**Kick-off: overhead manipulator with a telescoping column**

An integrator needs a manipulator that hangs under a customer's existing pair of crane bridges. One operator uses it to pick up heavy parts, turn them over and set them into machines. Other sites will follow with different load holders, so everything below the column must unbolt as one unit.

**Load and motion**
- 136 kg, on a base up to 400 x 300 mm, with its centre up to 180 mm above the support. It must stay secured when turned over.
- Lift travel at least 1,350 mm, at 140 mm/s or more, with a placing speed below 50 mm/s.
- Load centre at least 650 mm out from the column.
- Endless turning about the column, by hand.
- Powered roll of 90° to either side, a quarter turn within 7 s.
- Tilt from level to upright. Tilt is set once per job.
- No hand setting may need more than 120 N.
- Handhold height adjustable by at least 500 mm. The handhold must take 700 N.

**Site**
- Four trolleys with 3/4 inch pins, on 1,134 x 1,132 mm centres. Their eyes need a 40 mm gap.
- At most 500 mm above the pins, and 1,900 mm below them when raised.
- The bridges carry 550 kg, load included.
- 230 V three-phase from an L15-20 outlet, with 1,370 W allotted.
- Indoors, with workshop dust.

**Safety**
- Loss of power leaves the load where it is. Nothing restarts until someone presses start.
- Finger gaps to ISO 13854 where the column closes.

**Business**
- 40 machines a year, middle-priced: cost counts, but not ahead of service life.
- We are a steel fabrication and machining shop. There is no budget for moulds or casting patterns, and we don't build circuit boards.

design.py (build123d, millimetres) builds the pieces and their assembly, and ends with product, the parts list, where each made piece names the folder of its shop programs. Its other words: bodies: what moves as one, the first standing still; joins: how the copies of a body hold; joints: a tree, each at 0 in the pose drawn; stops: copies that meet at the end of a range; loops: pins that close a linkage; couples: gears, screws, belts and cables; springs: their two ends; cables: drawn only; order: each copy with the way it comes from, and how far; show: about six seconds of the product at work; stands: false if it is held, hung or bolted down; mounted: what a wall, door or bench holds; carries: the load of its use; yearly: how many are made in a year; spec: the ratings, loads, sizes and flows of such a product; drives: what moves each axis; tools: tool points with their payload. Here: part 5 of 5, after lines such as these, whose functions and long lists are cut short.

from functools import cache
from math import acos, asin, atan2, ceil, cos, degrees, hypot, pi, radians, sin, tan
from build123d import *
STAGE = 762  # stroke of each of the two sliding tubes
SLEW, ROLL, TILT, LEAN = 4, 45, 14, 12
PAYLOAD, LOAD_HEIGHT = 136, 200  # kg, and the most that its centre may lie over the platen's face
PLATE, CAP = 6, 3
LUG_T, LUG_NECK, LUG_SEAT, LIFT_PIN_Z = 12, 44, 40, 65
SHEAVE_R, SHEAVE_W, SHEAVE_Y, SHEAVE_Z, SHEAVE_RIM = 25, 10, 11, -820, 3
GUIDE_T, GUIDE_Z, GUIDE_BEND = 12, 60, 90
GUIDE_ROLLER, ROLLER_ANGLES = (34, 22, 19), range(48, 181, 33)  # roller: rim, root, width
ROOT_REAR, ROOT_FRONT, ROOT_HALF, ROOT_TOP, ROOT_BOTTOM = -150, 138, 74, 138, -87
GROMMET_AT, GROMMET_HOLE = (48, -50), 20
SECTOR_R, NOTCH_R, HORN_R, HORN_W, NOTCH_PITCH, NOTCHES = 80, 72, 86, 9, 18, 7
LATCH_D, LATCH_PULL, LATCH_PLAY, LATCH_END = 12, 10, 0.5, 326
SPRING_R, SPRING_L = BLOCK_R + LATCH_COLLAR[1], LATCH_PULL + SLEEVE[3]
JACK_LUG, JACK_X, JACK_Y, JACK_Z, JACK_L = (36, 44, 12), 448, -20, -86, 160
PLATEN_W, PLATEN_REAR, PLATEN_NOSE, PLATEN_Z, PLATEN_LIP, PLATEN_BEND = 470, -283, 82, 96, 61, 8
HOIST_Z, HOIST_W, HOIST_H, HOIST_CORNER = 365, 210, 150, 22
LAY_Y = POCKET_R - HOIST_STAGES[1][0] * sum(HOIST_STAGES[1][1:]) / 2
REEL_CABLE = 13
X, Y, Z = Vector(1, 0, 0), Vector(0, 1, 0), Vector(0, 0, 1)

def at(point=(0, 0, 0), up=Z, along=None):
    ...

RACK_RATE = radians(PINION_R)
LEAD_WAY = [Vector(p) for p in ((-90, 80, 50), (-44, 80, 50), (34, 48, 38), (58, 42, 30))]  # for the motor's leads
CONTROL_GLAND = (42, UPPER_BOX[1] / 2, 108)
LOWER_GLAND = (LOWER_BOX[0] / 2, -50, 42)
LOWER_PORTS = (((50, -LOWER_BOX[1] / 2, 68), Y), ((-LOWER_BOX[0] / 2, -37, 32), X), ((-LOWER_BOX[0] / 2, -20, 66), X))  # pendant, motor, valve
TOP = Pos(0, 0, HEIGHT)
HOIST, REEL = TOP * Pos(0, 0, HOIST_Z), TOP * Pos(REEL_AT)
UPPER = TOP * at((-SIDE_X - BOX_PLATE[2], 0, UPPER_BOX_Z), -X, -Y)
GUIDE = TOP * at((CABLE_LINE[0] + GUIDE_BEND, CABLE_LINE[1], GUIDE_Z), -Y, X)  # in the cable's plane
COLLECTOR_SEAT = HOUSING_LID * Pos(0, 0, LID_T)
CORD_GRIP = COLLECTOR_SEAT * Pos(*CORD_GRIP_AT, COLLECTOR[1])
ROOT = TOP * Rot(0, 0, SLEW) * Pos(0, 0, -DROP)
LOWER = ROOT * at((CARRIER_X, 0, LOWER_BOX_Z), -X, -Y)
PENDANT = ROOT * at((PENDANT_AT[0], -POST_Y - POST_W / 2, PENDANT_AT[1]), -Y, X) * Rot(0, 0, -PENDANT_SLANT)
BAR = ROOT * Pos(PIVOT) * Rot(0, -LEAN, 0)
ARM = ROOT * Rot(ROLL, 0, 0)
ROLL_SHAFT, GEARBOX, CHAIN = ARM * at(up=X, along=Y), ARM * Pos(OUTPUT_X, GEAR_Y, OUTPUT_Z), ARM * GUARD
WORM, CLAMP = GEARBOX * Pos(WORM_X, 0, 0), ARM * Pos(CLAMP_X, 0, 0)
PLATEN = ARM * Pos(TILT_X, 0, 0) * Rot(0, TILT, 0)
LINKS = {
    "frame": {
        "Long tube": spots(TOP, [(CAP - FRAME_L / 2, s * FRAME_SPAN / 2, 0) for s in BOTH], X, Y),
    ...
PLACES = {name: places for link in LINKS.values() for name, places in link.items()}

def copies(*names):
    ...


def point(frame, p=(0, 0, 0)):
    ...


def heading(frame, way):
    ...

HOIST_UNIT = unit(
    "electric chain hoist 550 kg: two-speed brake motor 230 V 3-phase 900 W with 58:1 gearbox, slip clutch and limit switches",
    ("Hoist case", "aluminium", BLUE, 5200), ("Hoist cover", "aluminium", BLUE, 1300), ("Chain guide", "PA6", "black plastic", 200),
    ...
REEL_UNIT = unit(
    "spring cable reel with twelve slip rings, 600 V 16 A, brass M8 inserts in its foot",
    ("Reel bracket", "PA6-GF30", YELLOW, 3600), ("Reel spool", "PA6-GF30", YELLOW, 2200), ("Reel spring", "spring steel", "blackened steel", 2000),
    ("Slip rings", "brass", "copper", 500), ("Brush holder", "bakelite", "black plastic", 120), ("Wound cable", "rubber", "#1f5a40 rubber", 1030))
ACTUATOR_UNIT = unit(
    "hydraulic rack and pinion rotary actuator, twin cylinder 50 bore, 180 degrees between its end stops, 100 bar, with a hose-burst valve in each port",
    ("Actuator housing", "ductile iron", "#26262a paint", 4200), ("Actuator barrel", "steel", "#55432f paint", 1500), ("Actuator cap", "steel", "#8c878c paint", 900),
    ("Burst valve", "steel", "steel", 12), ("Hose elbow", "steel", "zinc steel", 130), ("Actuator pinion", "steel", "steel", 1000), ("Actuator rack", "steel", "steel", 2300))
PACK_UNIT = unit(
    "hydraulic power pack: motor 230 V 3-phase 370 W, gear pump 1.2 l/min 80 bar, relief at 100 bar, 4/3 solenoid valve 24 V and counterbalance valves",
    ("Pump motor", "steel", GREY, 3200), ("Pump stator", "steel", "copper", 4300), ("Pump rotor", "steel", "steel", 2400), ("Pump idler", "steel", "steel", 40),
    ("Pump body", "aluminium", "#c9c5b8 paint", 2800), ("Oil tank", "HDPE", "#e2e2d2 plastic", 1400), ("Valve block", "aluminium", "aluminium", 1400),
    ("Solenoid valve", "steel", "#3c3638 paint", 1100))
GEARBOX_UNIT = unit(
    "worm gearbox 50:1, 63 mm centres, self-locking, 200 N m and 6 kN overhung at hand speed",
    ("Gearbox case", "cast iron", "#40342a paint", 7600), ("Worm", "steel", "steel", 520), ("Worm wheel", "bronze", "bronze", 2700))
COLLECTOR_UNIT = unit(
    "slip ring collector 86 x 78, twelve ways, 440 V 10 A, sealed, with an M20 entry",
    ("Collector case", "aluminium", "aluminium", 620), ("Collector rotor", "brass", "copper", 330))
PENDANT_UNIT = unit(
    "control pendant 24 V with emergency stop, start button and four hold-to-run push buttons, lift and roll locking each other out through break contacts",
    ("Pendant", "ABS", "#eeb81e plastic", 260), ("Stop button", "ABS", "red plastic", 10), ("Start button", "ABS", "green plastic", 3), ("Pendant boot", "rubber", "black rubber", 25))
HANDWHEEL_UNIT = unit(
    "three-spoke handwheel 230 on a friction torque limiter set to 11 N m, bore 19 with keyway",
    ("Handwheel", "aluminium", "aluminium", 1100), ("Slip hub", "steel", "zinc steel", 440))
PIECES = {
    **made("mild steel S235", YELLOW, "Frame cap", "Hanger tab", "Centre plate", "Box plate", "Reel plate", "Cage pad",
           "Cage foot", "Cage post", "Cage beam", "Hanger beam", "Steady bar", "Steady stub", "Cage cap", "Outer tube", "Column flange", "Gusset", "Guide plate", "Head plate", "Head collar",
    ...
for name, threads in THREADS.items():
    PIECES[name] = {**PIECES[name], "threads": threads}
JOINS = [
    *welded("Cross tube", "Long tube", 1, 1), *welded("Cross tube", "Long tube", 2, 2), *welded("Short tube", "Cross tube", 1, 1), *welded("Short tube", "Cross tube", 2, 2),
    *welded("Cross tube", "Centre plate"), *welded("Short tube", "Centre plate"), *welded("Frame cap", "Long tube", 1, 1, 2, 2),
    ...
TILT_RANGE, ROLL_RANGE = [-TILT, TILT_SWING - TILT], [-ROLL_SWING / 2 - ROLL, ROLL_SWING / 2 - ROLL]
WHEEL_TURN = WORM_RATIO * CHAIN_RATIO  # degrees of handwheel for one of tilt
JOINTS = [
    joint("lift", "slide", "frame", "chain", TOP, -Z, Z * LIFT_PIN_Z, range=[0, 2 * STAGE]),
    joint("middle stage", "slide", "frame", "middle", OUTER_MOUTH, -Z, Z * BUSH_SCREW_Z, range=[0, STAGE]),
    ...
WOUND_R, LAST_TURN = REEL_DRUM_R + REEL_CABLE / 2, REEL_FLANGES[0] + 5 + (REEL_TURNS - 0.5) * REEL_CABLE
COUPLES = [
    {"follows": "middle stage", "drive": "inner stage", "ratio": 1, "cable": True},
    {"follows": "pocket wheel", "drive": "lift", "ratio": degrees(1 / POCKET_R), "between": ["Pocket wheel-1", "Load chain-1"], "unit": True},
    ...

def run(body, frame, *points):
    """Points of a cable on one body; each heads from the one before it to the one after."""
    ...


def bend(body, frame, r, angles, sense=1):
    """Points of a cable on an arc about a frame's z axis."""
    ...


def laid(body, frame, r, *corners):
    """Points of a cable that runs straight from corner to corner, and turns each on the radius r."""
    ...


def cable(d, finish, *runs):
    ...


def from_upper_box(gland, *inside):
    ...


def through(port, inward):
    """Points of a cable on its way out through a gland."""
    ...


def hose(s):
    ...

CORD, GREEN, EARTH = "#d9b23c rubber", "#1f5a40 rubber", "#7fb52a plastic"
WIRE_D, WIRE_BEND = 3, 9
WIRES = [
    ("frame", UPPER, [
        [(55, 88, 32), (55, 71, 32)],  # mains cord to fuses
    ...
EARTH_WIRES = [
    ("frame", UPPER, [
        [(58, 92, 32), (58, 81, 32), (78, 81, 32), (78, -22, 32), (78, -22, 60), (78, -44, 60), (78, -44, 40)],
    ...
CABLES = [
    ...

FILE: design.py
    cable(11, CORD, from_upper_box(2, (33, -68, 42), (33, -68, 110), (33, -18, 110), (-55, 66, 110)),
          laid("frame", TOP, 40, (-264, 55, 84), (-264, 55, 116), (-160, 65, 190), (-160, 65, HOIST_Z - 64), (-152, 68, HOIST_Z - 40))),
    cable(12, "grey plastic", laid("frame", UPPER, 28, (-76, -45, 50), (-205, -45, 50), (-205, -45, 108), (-76, -45, 108))),
    # From the top of the reel over the rollers and down the bore, beside the load chain; it moves with the inner tube, and touches nothing on the way
    cable(REEL_CABLE, GREEN, bend("frame", REEL * at(Y * LAST_TURN, -Y, X), WOUND_R, ROLLER_ANGLES[:1]), bend("frame", GUIDE, GUIDE_BEND, ROLLER_ANGLES),
          run("inner", CORD_GRIP, Z * 100, Z * -21)),
    # From the collector's rotor down the spindle, past the roll shaft and out under the root
    cable(REEL_CABLE, GREEN, run("root", COLLECTOR_SEAT, Z * 40, Z * 0),
          laid("root", ROOT, 45, Z * ROOT_TOP, Z * 84, (*GROMMET_AT, 14), (*GROMMET_AT, -120), (-6, -66, -158), (-90, -104, -154), (-135, -110, -76), (-135, -108, 27)),
          run("root", ROOT, (-135, -116, 85), (-146, -136, 135), (-165, -147, 165)),
          bend("root", LOWER * Pos(Vector(LOWER_GLAND) + (31, -44, 0)), 44, (0, 45)),
          run("root", LOWER, Vector(LOWER_GLAND) + X * 30, Vector(LOWER_GLAND) - X * 14)),
    cable(8, CORD, run("root", PENDANT, (90, 0, 33), (150, 0, 33)),
          run("root", ROOT, (-108, -140, 65), (-106, -182, 0), (-108, -184, -70), (-195, -155, -238), (-240, -140, -294), (-300, -130, -305), (-388, -120, -220), (-362, -116, -166), (-290, -116, -138),
              (-276, -112, -71), (-292, -110, 20), (-262, -108, 99), (-216, -72, 128)),
          run("root", LOWER, *through(*LOWER_PORTS[0])[::-1])),
    cable(8, "black rubber", laid("root", LOWER, 24, (-10, -12, 32), (-10, -37, 32), Vector(LOWER_PORTS[1][0]) - X * 30),  # overload to pump motor
          run("root", ROOT, (-170, 140, 256), (-180, 164, 282), (-200, 172, 325), (-230, 158, 400), (-256, 128, 480), (-291, 90, 620), (-306, 20, 668), (-306, 0, 690))),
    cable(6, "black rubber", laid("root", LOWER, 18, (57, -9, 32), (57, -28, 32), (57, -28, 72), (-50, -20, 66), Vector(LOWER_PORTS[2][0]) - X * 30),  # relays to valve
          run("root", ROOT, (-212, 140, 292), (-244, 122, 392), (-308, 84, 450), (-366, 76, 482), (-408, 58, 526), (-419, 20, 580), (-396, 0, 637), (-360, -20, 688))),
    cable(5, "black rubber", laid("root", ROOT, 15, (-342, -46, 703), (-342, -72, 703), (-314, -72, 686), (-298, -46, 640), (-298, -30, 606), (-318, -20, 606))),  # on to the second coil
    cable(6, "black rubber", run("frame", HOIST, (-111, 70, 30), (-108, 74, 42), *LEAD_WAY)),
    cable(5, "black rubber", run("frame", HOIST, (-144, 58, 16), (-140, 30, 16), (-124, LAY_Y + 42, 12))),
    cable(8, "black rubber", laid("frame", UPPER, 24, (61, -68, 42), (61, -68, 108), (61, 20, 108), (42, 60, 108), Vector(CONTROL_GLAND) + Y * 30),
          laid("frame", TOP, 26, (-262, -42, 84), (-262, -42, 150), (-160, -45, 212), (-160, -45, HOIST_Z - 28), (-148, 62, HOIST_Z - 28))),
    *[cable(WIRE_D, finish, laid(body, frame, WIRE_BEND, *points)) for finish, looms in (("black plastic", WIRES), (EARTH, EARTH_WIRES)) for body, frame, wires in looms for points in wires],
    hose(-1), hose(1),
]


def put(name, way=Z, travel=60, only=None, frame=None):
    """Steps that bring the copies of a piece from the given side of each (or of frame), one step for each side."""
    sides = {}
    for k, (copy, place) in enumerate(zip(copies(name), PLACES[name])):
        if only is None or k + 1 in only:
            sides.setdefault(tuple(round(v, 5) + 0 for v in heading(frame or place, way)), []).append(copy)
    return [{"put": names, "from": list(side), "travel": travel} for side, names in sides.items()]


def slip(name, frame, *path, only=None):
    """A step for copies that leave their place in several straight moves."""
    return [{"put": [copy for k, copy in enumerate(copies(name)) if only is None or k + 1 in only], "path": moves(frame, path)}]


def moves(frame, path):
    return [[v * length for v in heading(frame, side)] for side, length in path]


def together(names, frame, way, travel):
    return [{"put": names, "from": heading(frame, way), "travel": travel}]


def rings(bearing, number, frame, way, travel, parts=("outer", "inner")):
    return together([f"{bearing} {part}-{number}" for part in parts], frame, way, travel)


def group(name, steps, frame=None, way=None, travel=0, path=None):
    bring = {"path": moves(frame, path)} if path else {"from": heading(frame, way), "travel": travel}
    return [{"group": name, "steps": steps}, {"put": [f"@{name}"], **bring}]


def bush_steps(where):
    """Wiper and bush come down the sliding tube, and the bush slides over the key that lies in the groove."""
    return (put(f"{where} wiper", Z, 1250) + put(f"{where} key", X, 20)
            + group(f"{where.lower()} bush", put(f"{where} bush") + put(f"{where} liner"), TOP, Z, 1250) + put(f"{where} key screw"))


SLEW_PARTS = ("cup", "cone")
LID_STEPS = put("Housing lid") + together(copies(*COLLECTOR_UNIT), TOP, Z, 30) + put("Collector screw") + put("Cord grip")
SLEW_UNIT = (put("Slew housing") + rings("Slew bearing", 1, TOP, -Z, 60, SLEW_PARTS) + put("Slew seal", -Z)
             + group("spindle", put("Spindle") + put("Drive pin") + put("Spindle gland"), TOP, -Z, 260)
             + rings("Slew bearing", 2, TOP, Z, 60, SLEW_PARTS) + put("Tab washer") + put("Locknut") + group("housing lid", LID_STEPS, TOP, Z, 40) + put("Housing lid screw"))
INNER_STAGE = (put("Inner tube") + put("Lift lug", Y) + group("slew unit", SLEW_UNIT, TOP, -Z, 400) + put("Housing screw") + put("Grease nipple")
               + bush_steps("Middle") + put("Inner collar", Z, 450) + put("Inner ring", Z, 140) + put("Inner ring screw"))
SHEAVE_STEPS = put("Sheave carrier") + put("Sheave strut", X, 30) + put("Sheave") + put("Sheave screw") + put("Rope keeper")
OUTER_STEPS = put("Outer tube") + put("Column flange", Z, 90) + put("Gusset", X - Y)
COLUMN = (INNER_STAGE + put("Middle tube", Z, 1250) + put("Middle bush screw") + bush_steps("Outer") + put("Middle collar", Z, 450) + put("Middle collar screw")
          + group("sheave", SHEAVE_STEPS, TOP, Z, 980) + put("Middle ring", Z, 140) + put("Middle ring screw") + put("Rope eye") + put("Rope spacer", frame=TOP) + put("Rope screw")
          + group("outer tube", OUTER_STEPS, TOP, Z, 1250) + put("Outer bush screw"))
HEAD = (put("Head plate") + put("Guide plate", Y) + put("Head collar", Z, 160) + put("Guide roller", Z, 25) + put("Roller screw", Z, 40)
        + group("rope stud", put("Rope stud") + put("Rope nut", -Z, only=[1]), TOP, -Z, 40) + put("Rope nut", only=[2]))
COLUMN_NUTS = [step for name in ("Column washer", "Column nut") for s, only in ((-1, [1, 3]), (1, [2, 4])) for step in slip(name, TOP, (-Z, 30), (Y * s, 250), only=only)]
CAGE = (put("Cage foot") + put("Cage post") + put("Cage beam", X) + put("Hanger beam", Z, frame=TOP) + put("Steady stub", -Z) + put("Steady bar", -X) + put("Cage cap")
        + group("hoist", together(copies(*HOIST_UNIT), TOP, Z, 0) + put("Hoist gland"), TOP, path=[(-Z, 56), (-X, 400)]) + put("Hanger bolt", Z, 90) + put("Hanger nut"))
UPRIGHTS = put("Upright foot") + put("Upright") + put("Upright sleeve", -Z) + put("Upright cap") + put("Motor plate") + put("Carrier plate")
ROOT_CORE = (put("Top plate") + group("rear wall", put("Rear wall") + put("Wall dowel", only=[1, 2]) + put("Saddle", -X) + put("Saddle bolt"), ROOT, -Z, 40)
             + group("front wall", put("Front wall") + put("Wall dowel", only=[3, 4]), ROOT, -Z, 40) + put("Front wall screw")
             + group("uprights", UPRIGHTS, ROOT, Z, 40) + put("Rear wall screw", Z, 38) + put("Foot screw")
             + together(copies(*PACK_UNIT), ROOT, -X, 80) + [{"put": ["Tank clamp-1"], "in_place": "opened"}] + put("Manifold screw", Z, 130) + put("Motor bolt")
             + slip("Motor nut", ROOT, (-X, 16), (-Y, 80), only=[1, 2]) + slip("Motor nut", ROOT, (-X, 16), (Y, 80), only=[3, 4]))
GUARD_WELD = put("Guard back") + put("Guard rim") + put("Guard boss") + put("Guard stay", -Z) + put("Guard angle", -X)
ARM_STEPS = (put("Arm tube") + put("Arm plate", -Z) + put("Arm cap") + put("Gearbox pad", -Z) + put("Stop bar", -Z)
             + group("roll shaft", put("Roll shaft") + put("Roll key"), ARM, -X, 40) + put("Flange screw") + rings("Front bearing", 1, ARM, -X, 340)
             + group("cartridge", put("Cartridge") + rings("Tilt bearing", 1, ARM, -Y, 40) + rings("Tilt bearing", 2, ARM, Y, 40), ARM, -Y, 130) + put("Cartridge screw")
             + put("Rest pad") + put("Rest screw") + put("Nameplate") + put("Nameplate screw") + put("Strap sign") + put("Strap sign screw")
             + group("platen", put("Platen") + put("Cheek", -Y) + put("Lip washer") + put("Lip screw"), PLATEN, Z, 120)
             + put("Shim", X, 90, frame=ARM) + put("Tilt shaft", Z, 200) + put("Cheek set screw")
             + together(copies(*GEARBOX_UNIT), ARM, -Z, 60) + put("Gearbox washer") + put("Gearbox screw")
             + group("clamp", put("Lower clamp") + put("Jack lug", -Y) + put("Clamp stud"), ARM, -Z, 150) + put("Upper clamp") + put("Clamp nut") + put("Thread cap")
             + group("jack", put("Jack screw") + put("Jack nut", -Z, JACK_L), ARM, X, JACK_L)
             + group("guard", GUARD_WELD, CHAIN, Z, 80) + put("Angle screw") + put("Stay screw")
             + put("Small sprocket") + put("Small sprocket washer") + put("Small sprocket screw") + put("Large sprocket") + put("Large sprocket screw")
             + [{"put": ["Roller chain-1"], "in_place": "wound"}]  # laid on open, and closed by its connecting link
             + put("Guard cover") + put("Cover screw") + together(copies(*HANDWHEEL_UNIT), WORM, -Z, 60) + put("Handwheel set screw"))
HANDLEBAR = (put("Latch block") + put("Latch sleeve") + put("Bar rail", -Y, only=[1]) + put("Bar spacer", X) + put("Bar rail", Y, only=[2]) + put("Crossbar", Z, frame=BAR)
             + put("Grip", Z, 150) + put("Latch spring", -Z, 180)
             + group("latch", put("Latch rod") + put("Latch collar", -Z), BAR, -Z, 360) + slip("Latch knob", BAR, (Z, 20), (-X, 60)))
SIDES = [put("Side plate", only=[k]) + put("Loop handle", only=[k]) + put("Handle screw", only=[2 * k - 1, 2 * k]) for k in (1, 2)]
# Weldments are coated before anything is fitted to them, and tie bolts, manifold screws and the tank's clamp come in their units
ORDER = (put("Centre plate") + put("Cross tube", Z, frame=TOP) + put("Short tube", Y) + put("Long tube", Y) + put("Frame cap") + put("Hanger tab") + put("Cage pad")
         + put("Box plate") + put("Reel plate")
         + together(copies(*REEL_UNIT), TOP, X, 60) + put("Reel screw") + put("Reel gland")
         + put("Upper box") + put("Transformer", Z, 160) + put("Transformer screw", Z, 160) + put("Upper rail", Z, 160) + put("Terminal rail", Z, 160) + put("Upper rail screw", Z, 160)
         + put("Upper earth tag", Z, 160) + put("Upper earth screw", Z, 160) + put("Control gland")
         + put("Fuse holder", Z, 160) + put("Main contactor", Z, 160) + put("Primary fuse holder", Z, 160) + put("Upper terminals", Z, 160)
         + put("Upper gland") + put("Upper lid", Z, 80) + put("Upper lid screw")
         + group("column", COLUMN, TOP, -Z, 420) + put("Column spacer") + group("head", HEAD, TOP, Z, 120) + put("Column bolt", Z, 110) + COLUMN_NUTS
         + group("cage", CAGE, TOP, Z, 90) + put("Cage bolt") + slip("Lift pin", TOP, (-X, 185), (Z, 60), (Y, 300))
         + put("Lift washer", Z, 200) + put("Lift nut", Z, 200)
         + group("root", ROOT_CORE, TOP, -Z, 740) + put("Spindle screw")
         + group("near side", SIDES[0], ROOT, -Y, 140) + group("far side", SIDES[1], ROOT, Y, 140) + put("Side screw", only=[1, 3, 5, 7])
         + put("Front cover") + put("Front cover screw") + group("arm", ARM_STEPS, ROOT, X, 380) + rings("Rear bearing", 1, ROOT, -X, 100)
         + together(copies(*ACTUATOR_UNIT), ROOT, -X, 90) + put("Tie bolt") + put("Actuator screw", Z, 100) + put("Saddle screw", Z, 30) + put("End washer") + put("End screw")
         + group("bottom", put("Bottom plate") + put("Pivot ear", -X) + put("Sector", -X) + put("Grommet"), ROOT, -Z, 120) + put("Bottom screw") + put("Side screw", only=[2, 4, 6, 8])
         + put("Lower box", Z, 120) + put("Lower rail", Z, 110) + put("Lower rail screw", Z, 110) + put("Lower earth tag", Z, 110) + put("Lower earth screw", Z, 110)
         + put("Pump contactor", Z, 110) + put("Overload", Z, 110) + put("Valve relay", Z, 110) + put("Lower terminals", Z, 110)
         + put("Lower gland") + put("Lead gland", Z, 20) + put("Lower lid") + put("Lower lid screw")
         + group("handlebar", HANDLEBAR, BAR, path=[(Z, 24), (-X, 160)]) + put("Pivot pin", Z, 170) + put("Pivot washer") + put("Pivot screw")
         + group("pendant", together(copies(*PENDANT_UNIT), PENDANT, Z, 0) + put("Pendant magnet", -Z), PENDANT, Z, 60) + put("Plug")
         + [{"put": copies("Cord tie", "Foot tie"), "in_place": "tied"}])


def lowered(lift):
    return {"lift": lift, "spool": degrees(lift / WOUND_R), "sheave": degrees(lift / 2 / SHEAVE_R)}


LOAD_AT = point(PLATEN, ((PLATEN_REAR + PLATEN_NOSE) / 2, 0, PLATEN_Z + PLATE + LOAD_HEIGHT))
product = {
    "name": "Overhead manipulator with telescoping column, rolling arm and tilting platen",
    "yearly": 40,
    "pieces": PIECES,
    "bodies": {body: copies(*link) for body, link in LINKS.items()},
    "joins": JOINS,
    "joints": JOINTS,
    "couples": COUPLES,
    "loops": [{"between": ["chain", "inner"], "at": point(TOP, Z * LIFT_PIN_Z), "axis": list(X)}],
    "stops": [
        {"joint": "middle stage", "at": 0, "between": ["Middle ring-1", "Head plate-1"]},
        {"joint": "middle stage", "at": STAGE, "between": ["Middle collar-1", "Outer bush-1"]},
        {"joint": "inner stage", "at": 0, "between": ["Inner ring-1", "Sheave carrier-1"]},
        {"joint": "inner stage", "at": STAGE, "between": ["Inner collar-1", "Middle bush-1"]},
        *[{"joint": "rack", "at": end * RACK_RATE, "between": ["Actuator rack-1", cap]} for end, cap in zip(ROLL_RANGE[::-1], copies("Actuator cap"))],
        {"joint": "tilt", "at": TILT_RANGE[0], "between": ["Platen-1", "Rest pad-1"]},
        {"joint": "tilt", "at": TILT_RANGE[1], "between": ["Cheek-1", "Stop bar-1"]},
        {"joint": "latch", "at": 0, "between": ["Latch rod-1", "Sector-1"]},
        {"joint": "latch", "at": LATCH_PULL, "between": ["Latch collar-1", "Latch sleeve-1"]},
    ],
    "springs": [{"copy": "Latch spring-1", "from": ["latch", point(BAR, Z * SPRING_R)], "to": ["handlebar", point(BAR, Z * (SPRING_R + SPRING_L))]}],
    "drives": [
        # 900 W through 58:1 on a pocket wheel of 24 mm radius; the slip clutch sets the peak; at full stroke, load and guides ask 4400 N, and 5000 with the platen upright
        {"joint": "lift", "by": ["Hoist stator-1", "Hoist rotor-1"], "rated": 5400, "peak": 5900, "speed": 147, "brake": True},
        # a 50 mm piston on a 66 mm pinion at 80 and 100 bar; the rated load at its full height asks 415 N m; its brake is the pair of counterbalance valves
        {"joint": "roll", "by": ["Actuator housing-1", "Actuator pinion-1"], "rated": 465, "peak": 580, "speed": 18, "brake": True},
    ],
    "tools": [{"on": "Platen-1", "at": LOAD_AT, "payload_kg": PAYLOAD}],
    "carries": [{"on": ["Platen-1"], "newtons": round(PAYLOAD * 9.81)}],
    "cables": CABLES,
    "order": ORDER,
    "show": [
        {"move": {"latch": LATCH_PULL}, "seconds": 0.2},
        {"move": {"handlebar": 2 * NOTCH_PITCH, "roll": -ROLL, "handwheel": -TILT * WHEEL_TURN}, "seconds": 0.8},
        {"move": {"latch": 0}, "seconds": 0.2},
        {"move": lowered(1400), "seconds": 1.2},
        {"move": lowered(0), "seconds": 1.2},
        {"move": {"slew": -110}, "seconds": 1},
        {"move": {"handwheel": TILT_RANGE[1] * WHEEL_TURN}, "seconds": 0.9},
        {"move": {"roll": ROLL_RANGE[1]}, "seconds": 0.9},
        {"move": {"slew": 0, "roll": 0, "handwheel": 0}, "seconds": 1},
    ],
    "stands": False,
    "mounted": copies("Hanger tab"),  # on the crane's four trolleys
    "spec": {"grams": 300000, "volts": 230, "watts": 1370},
}
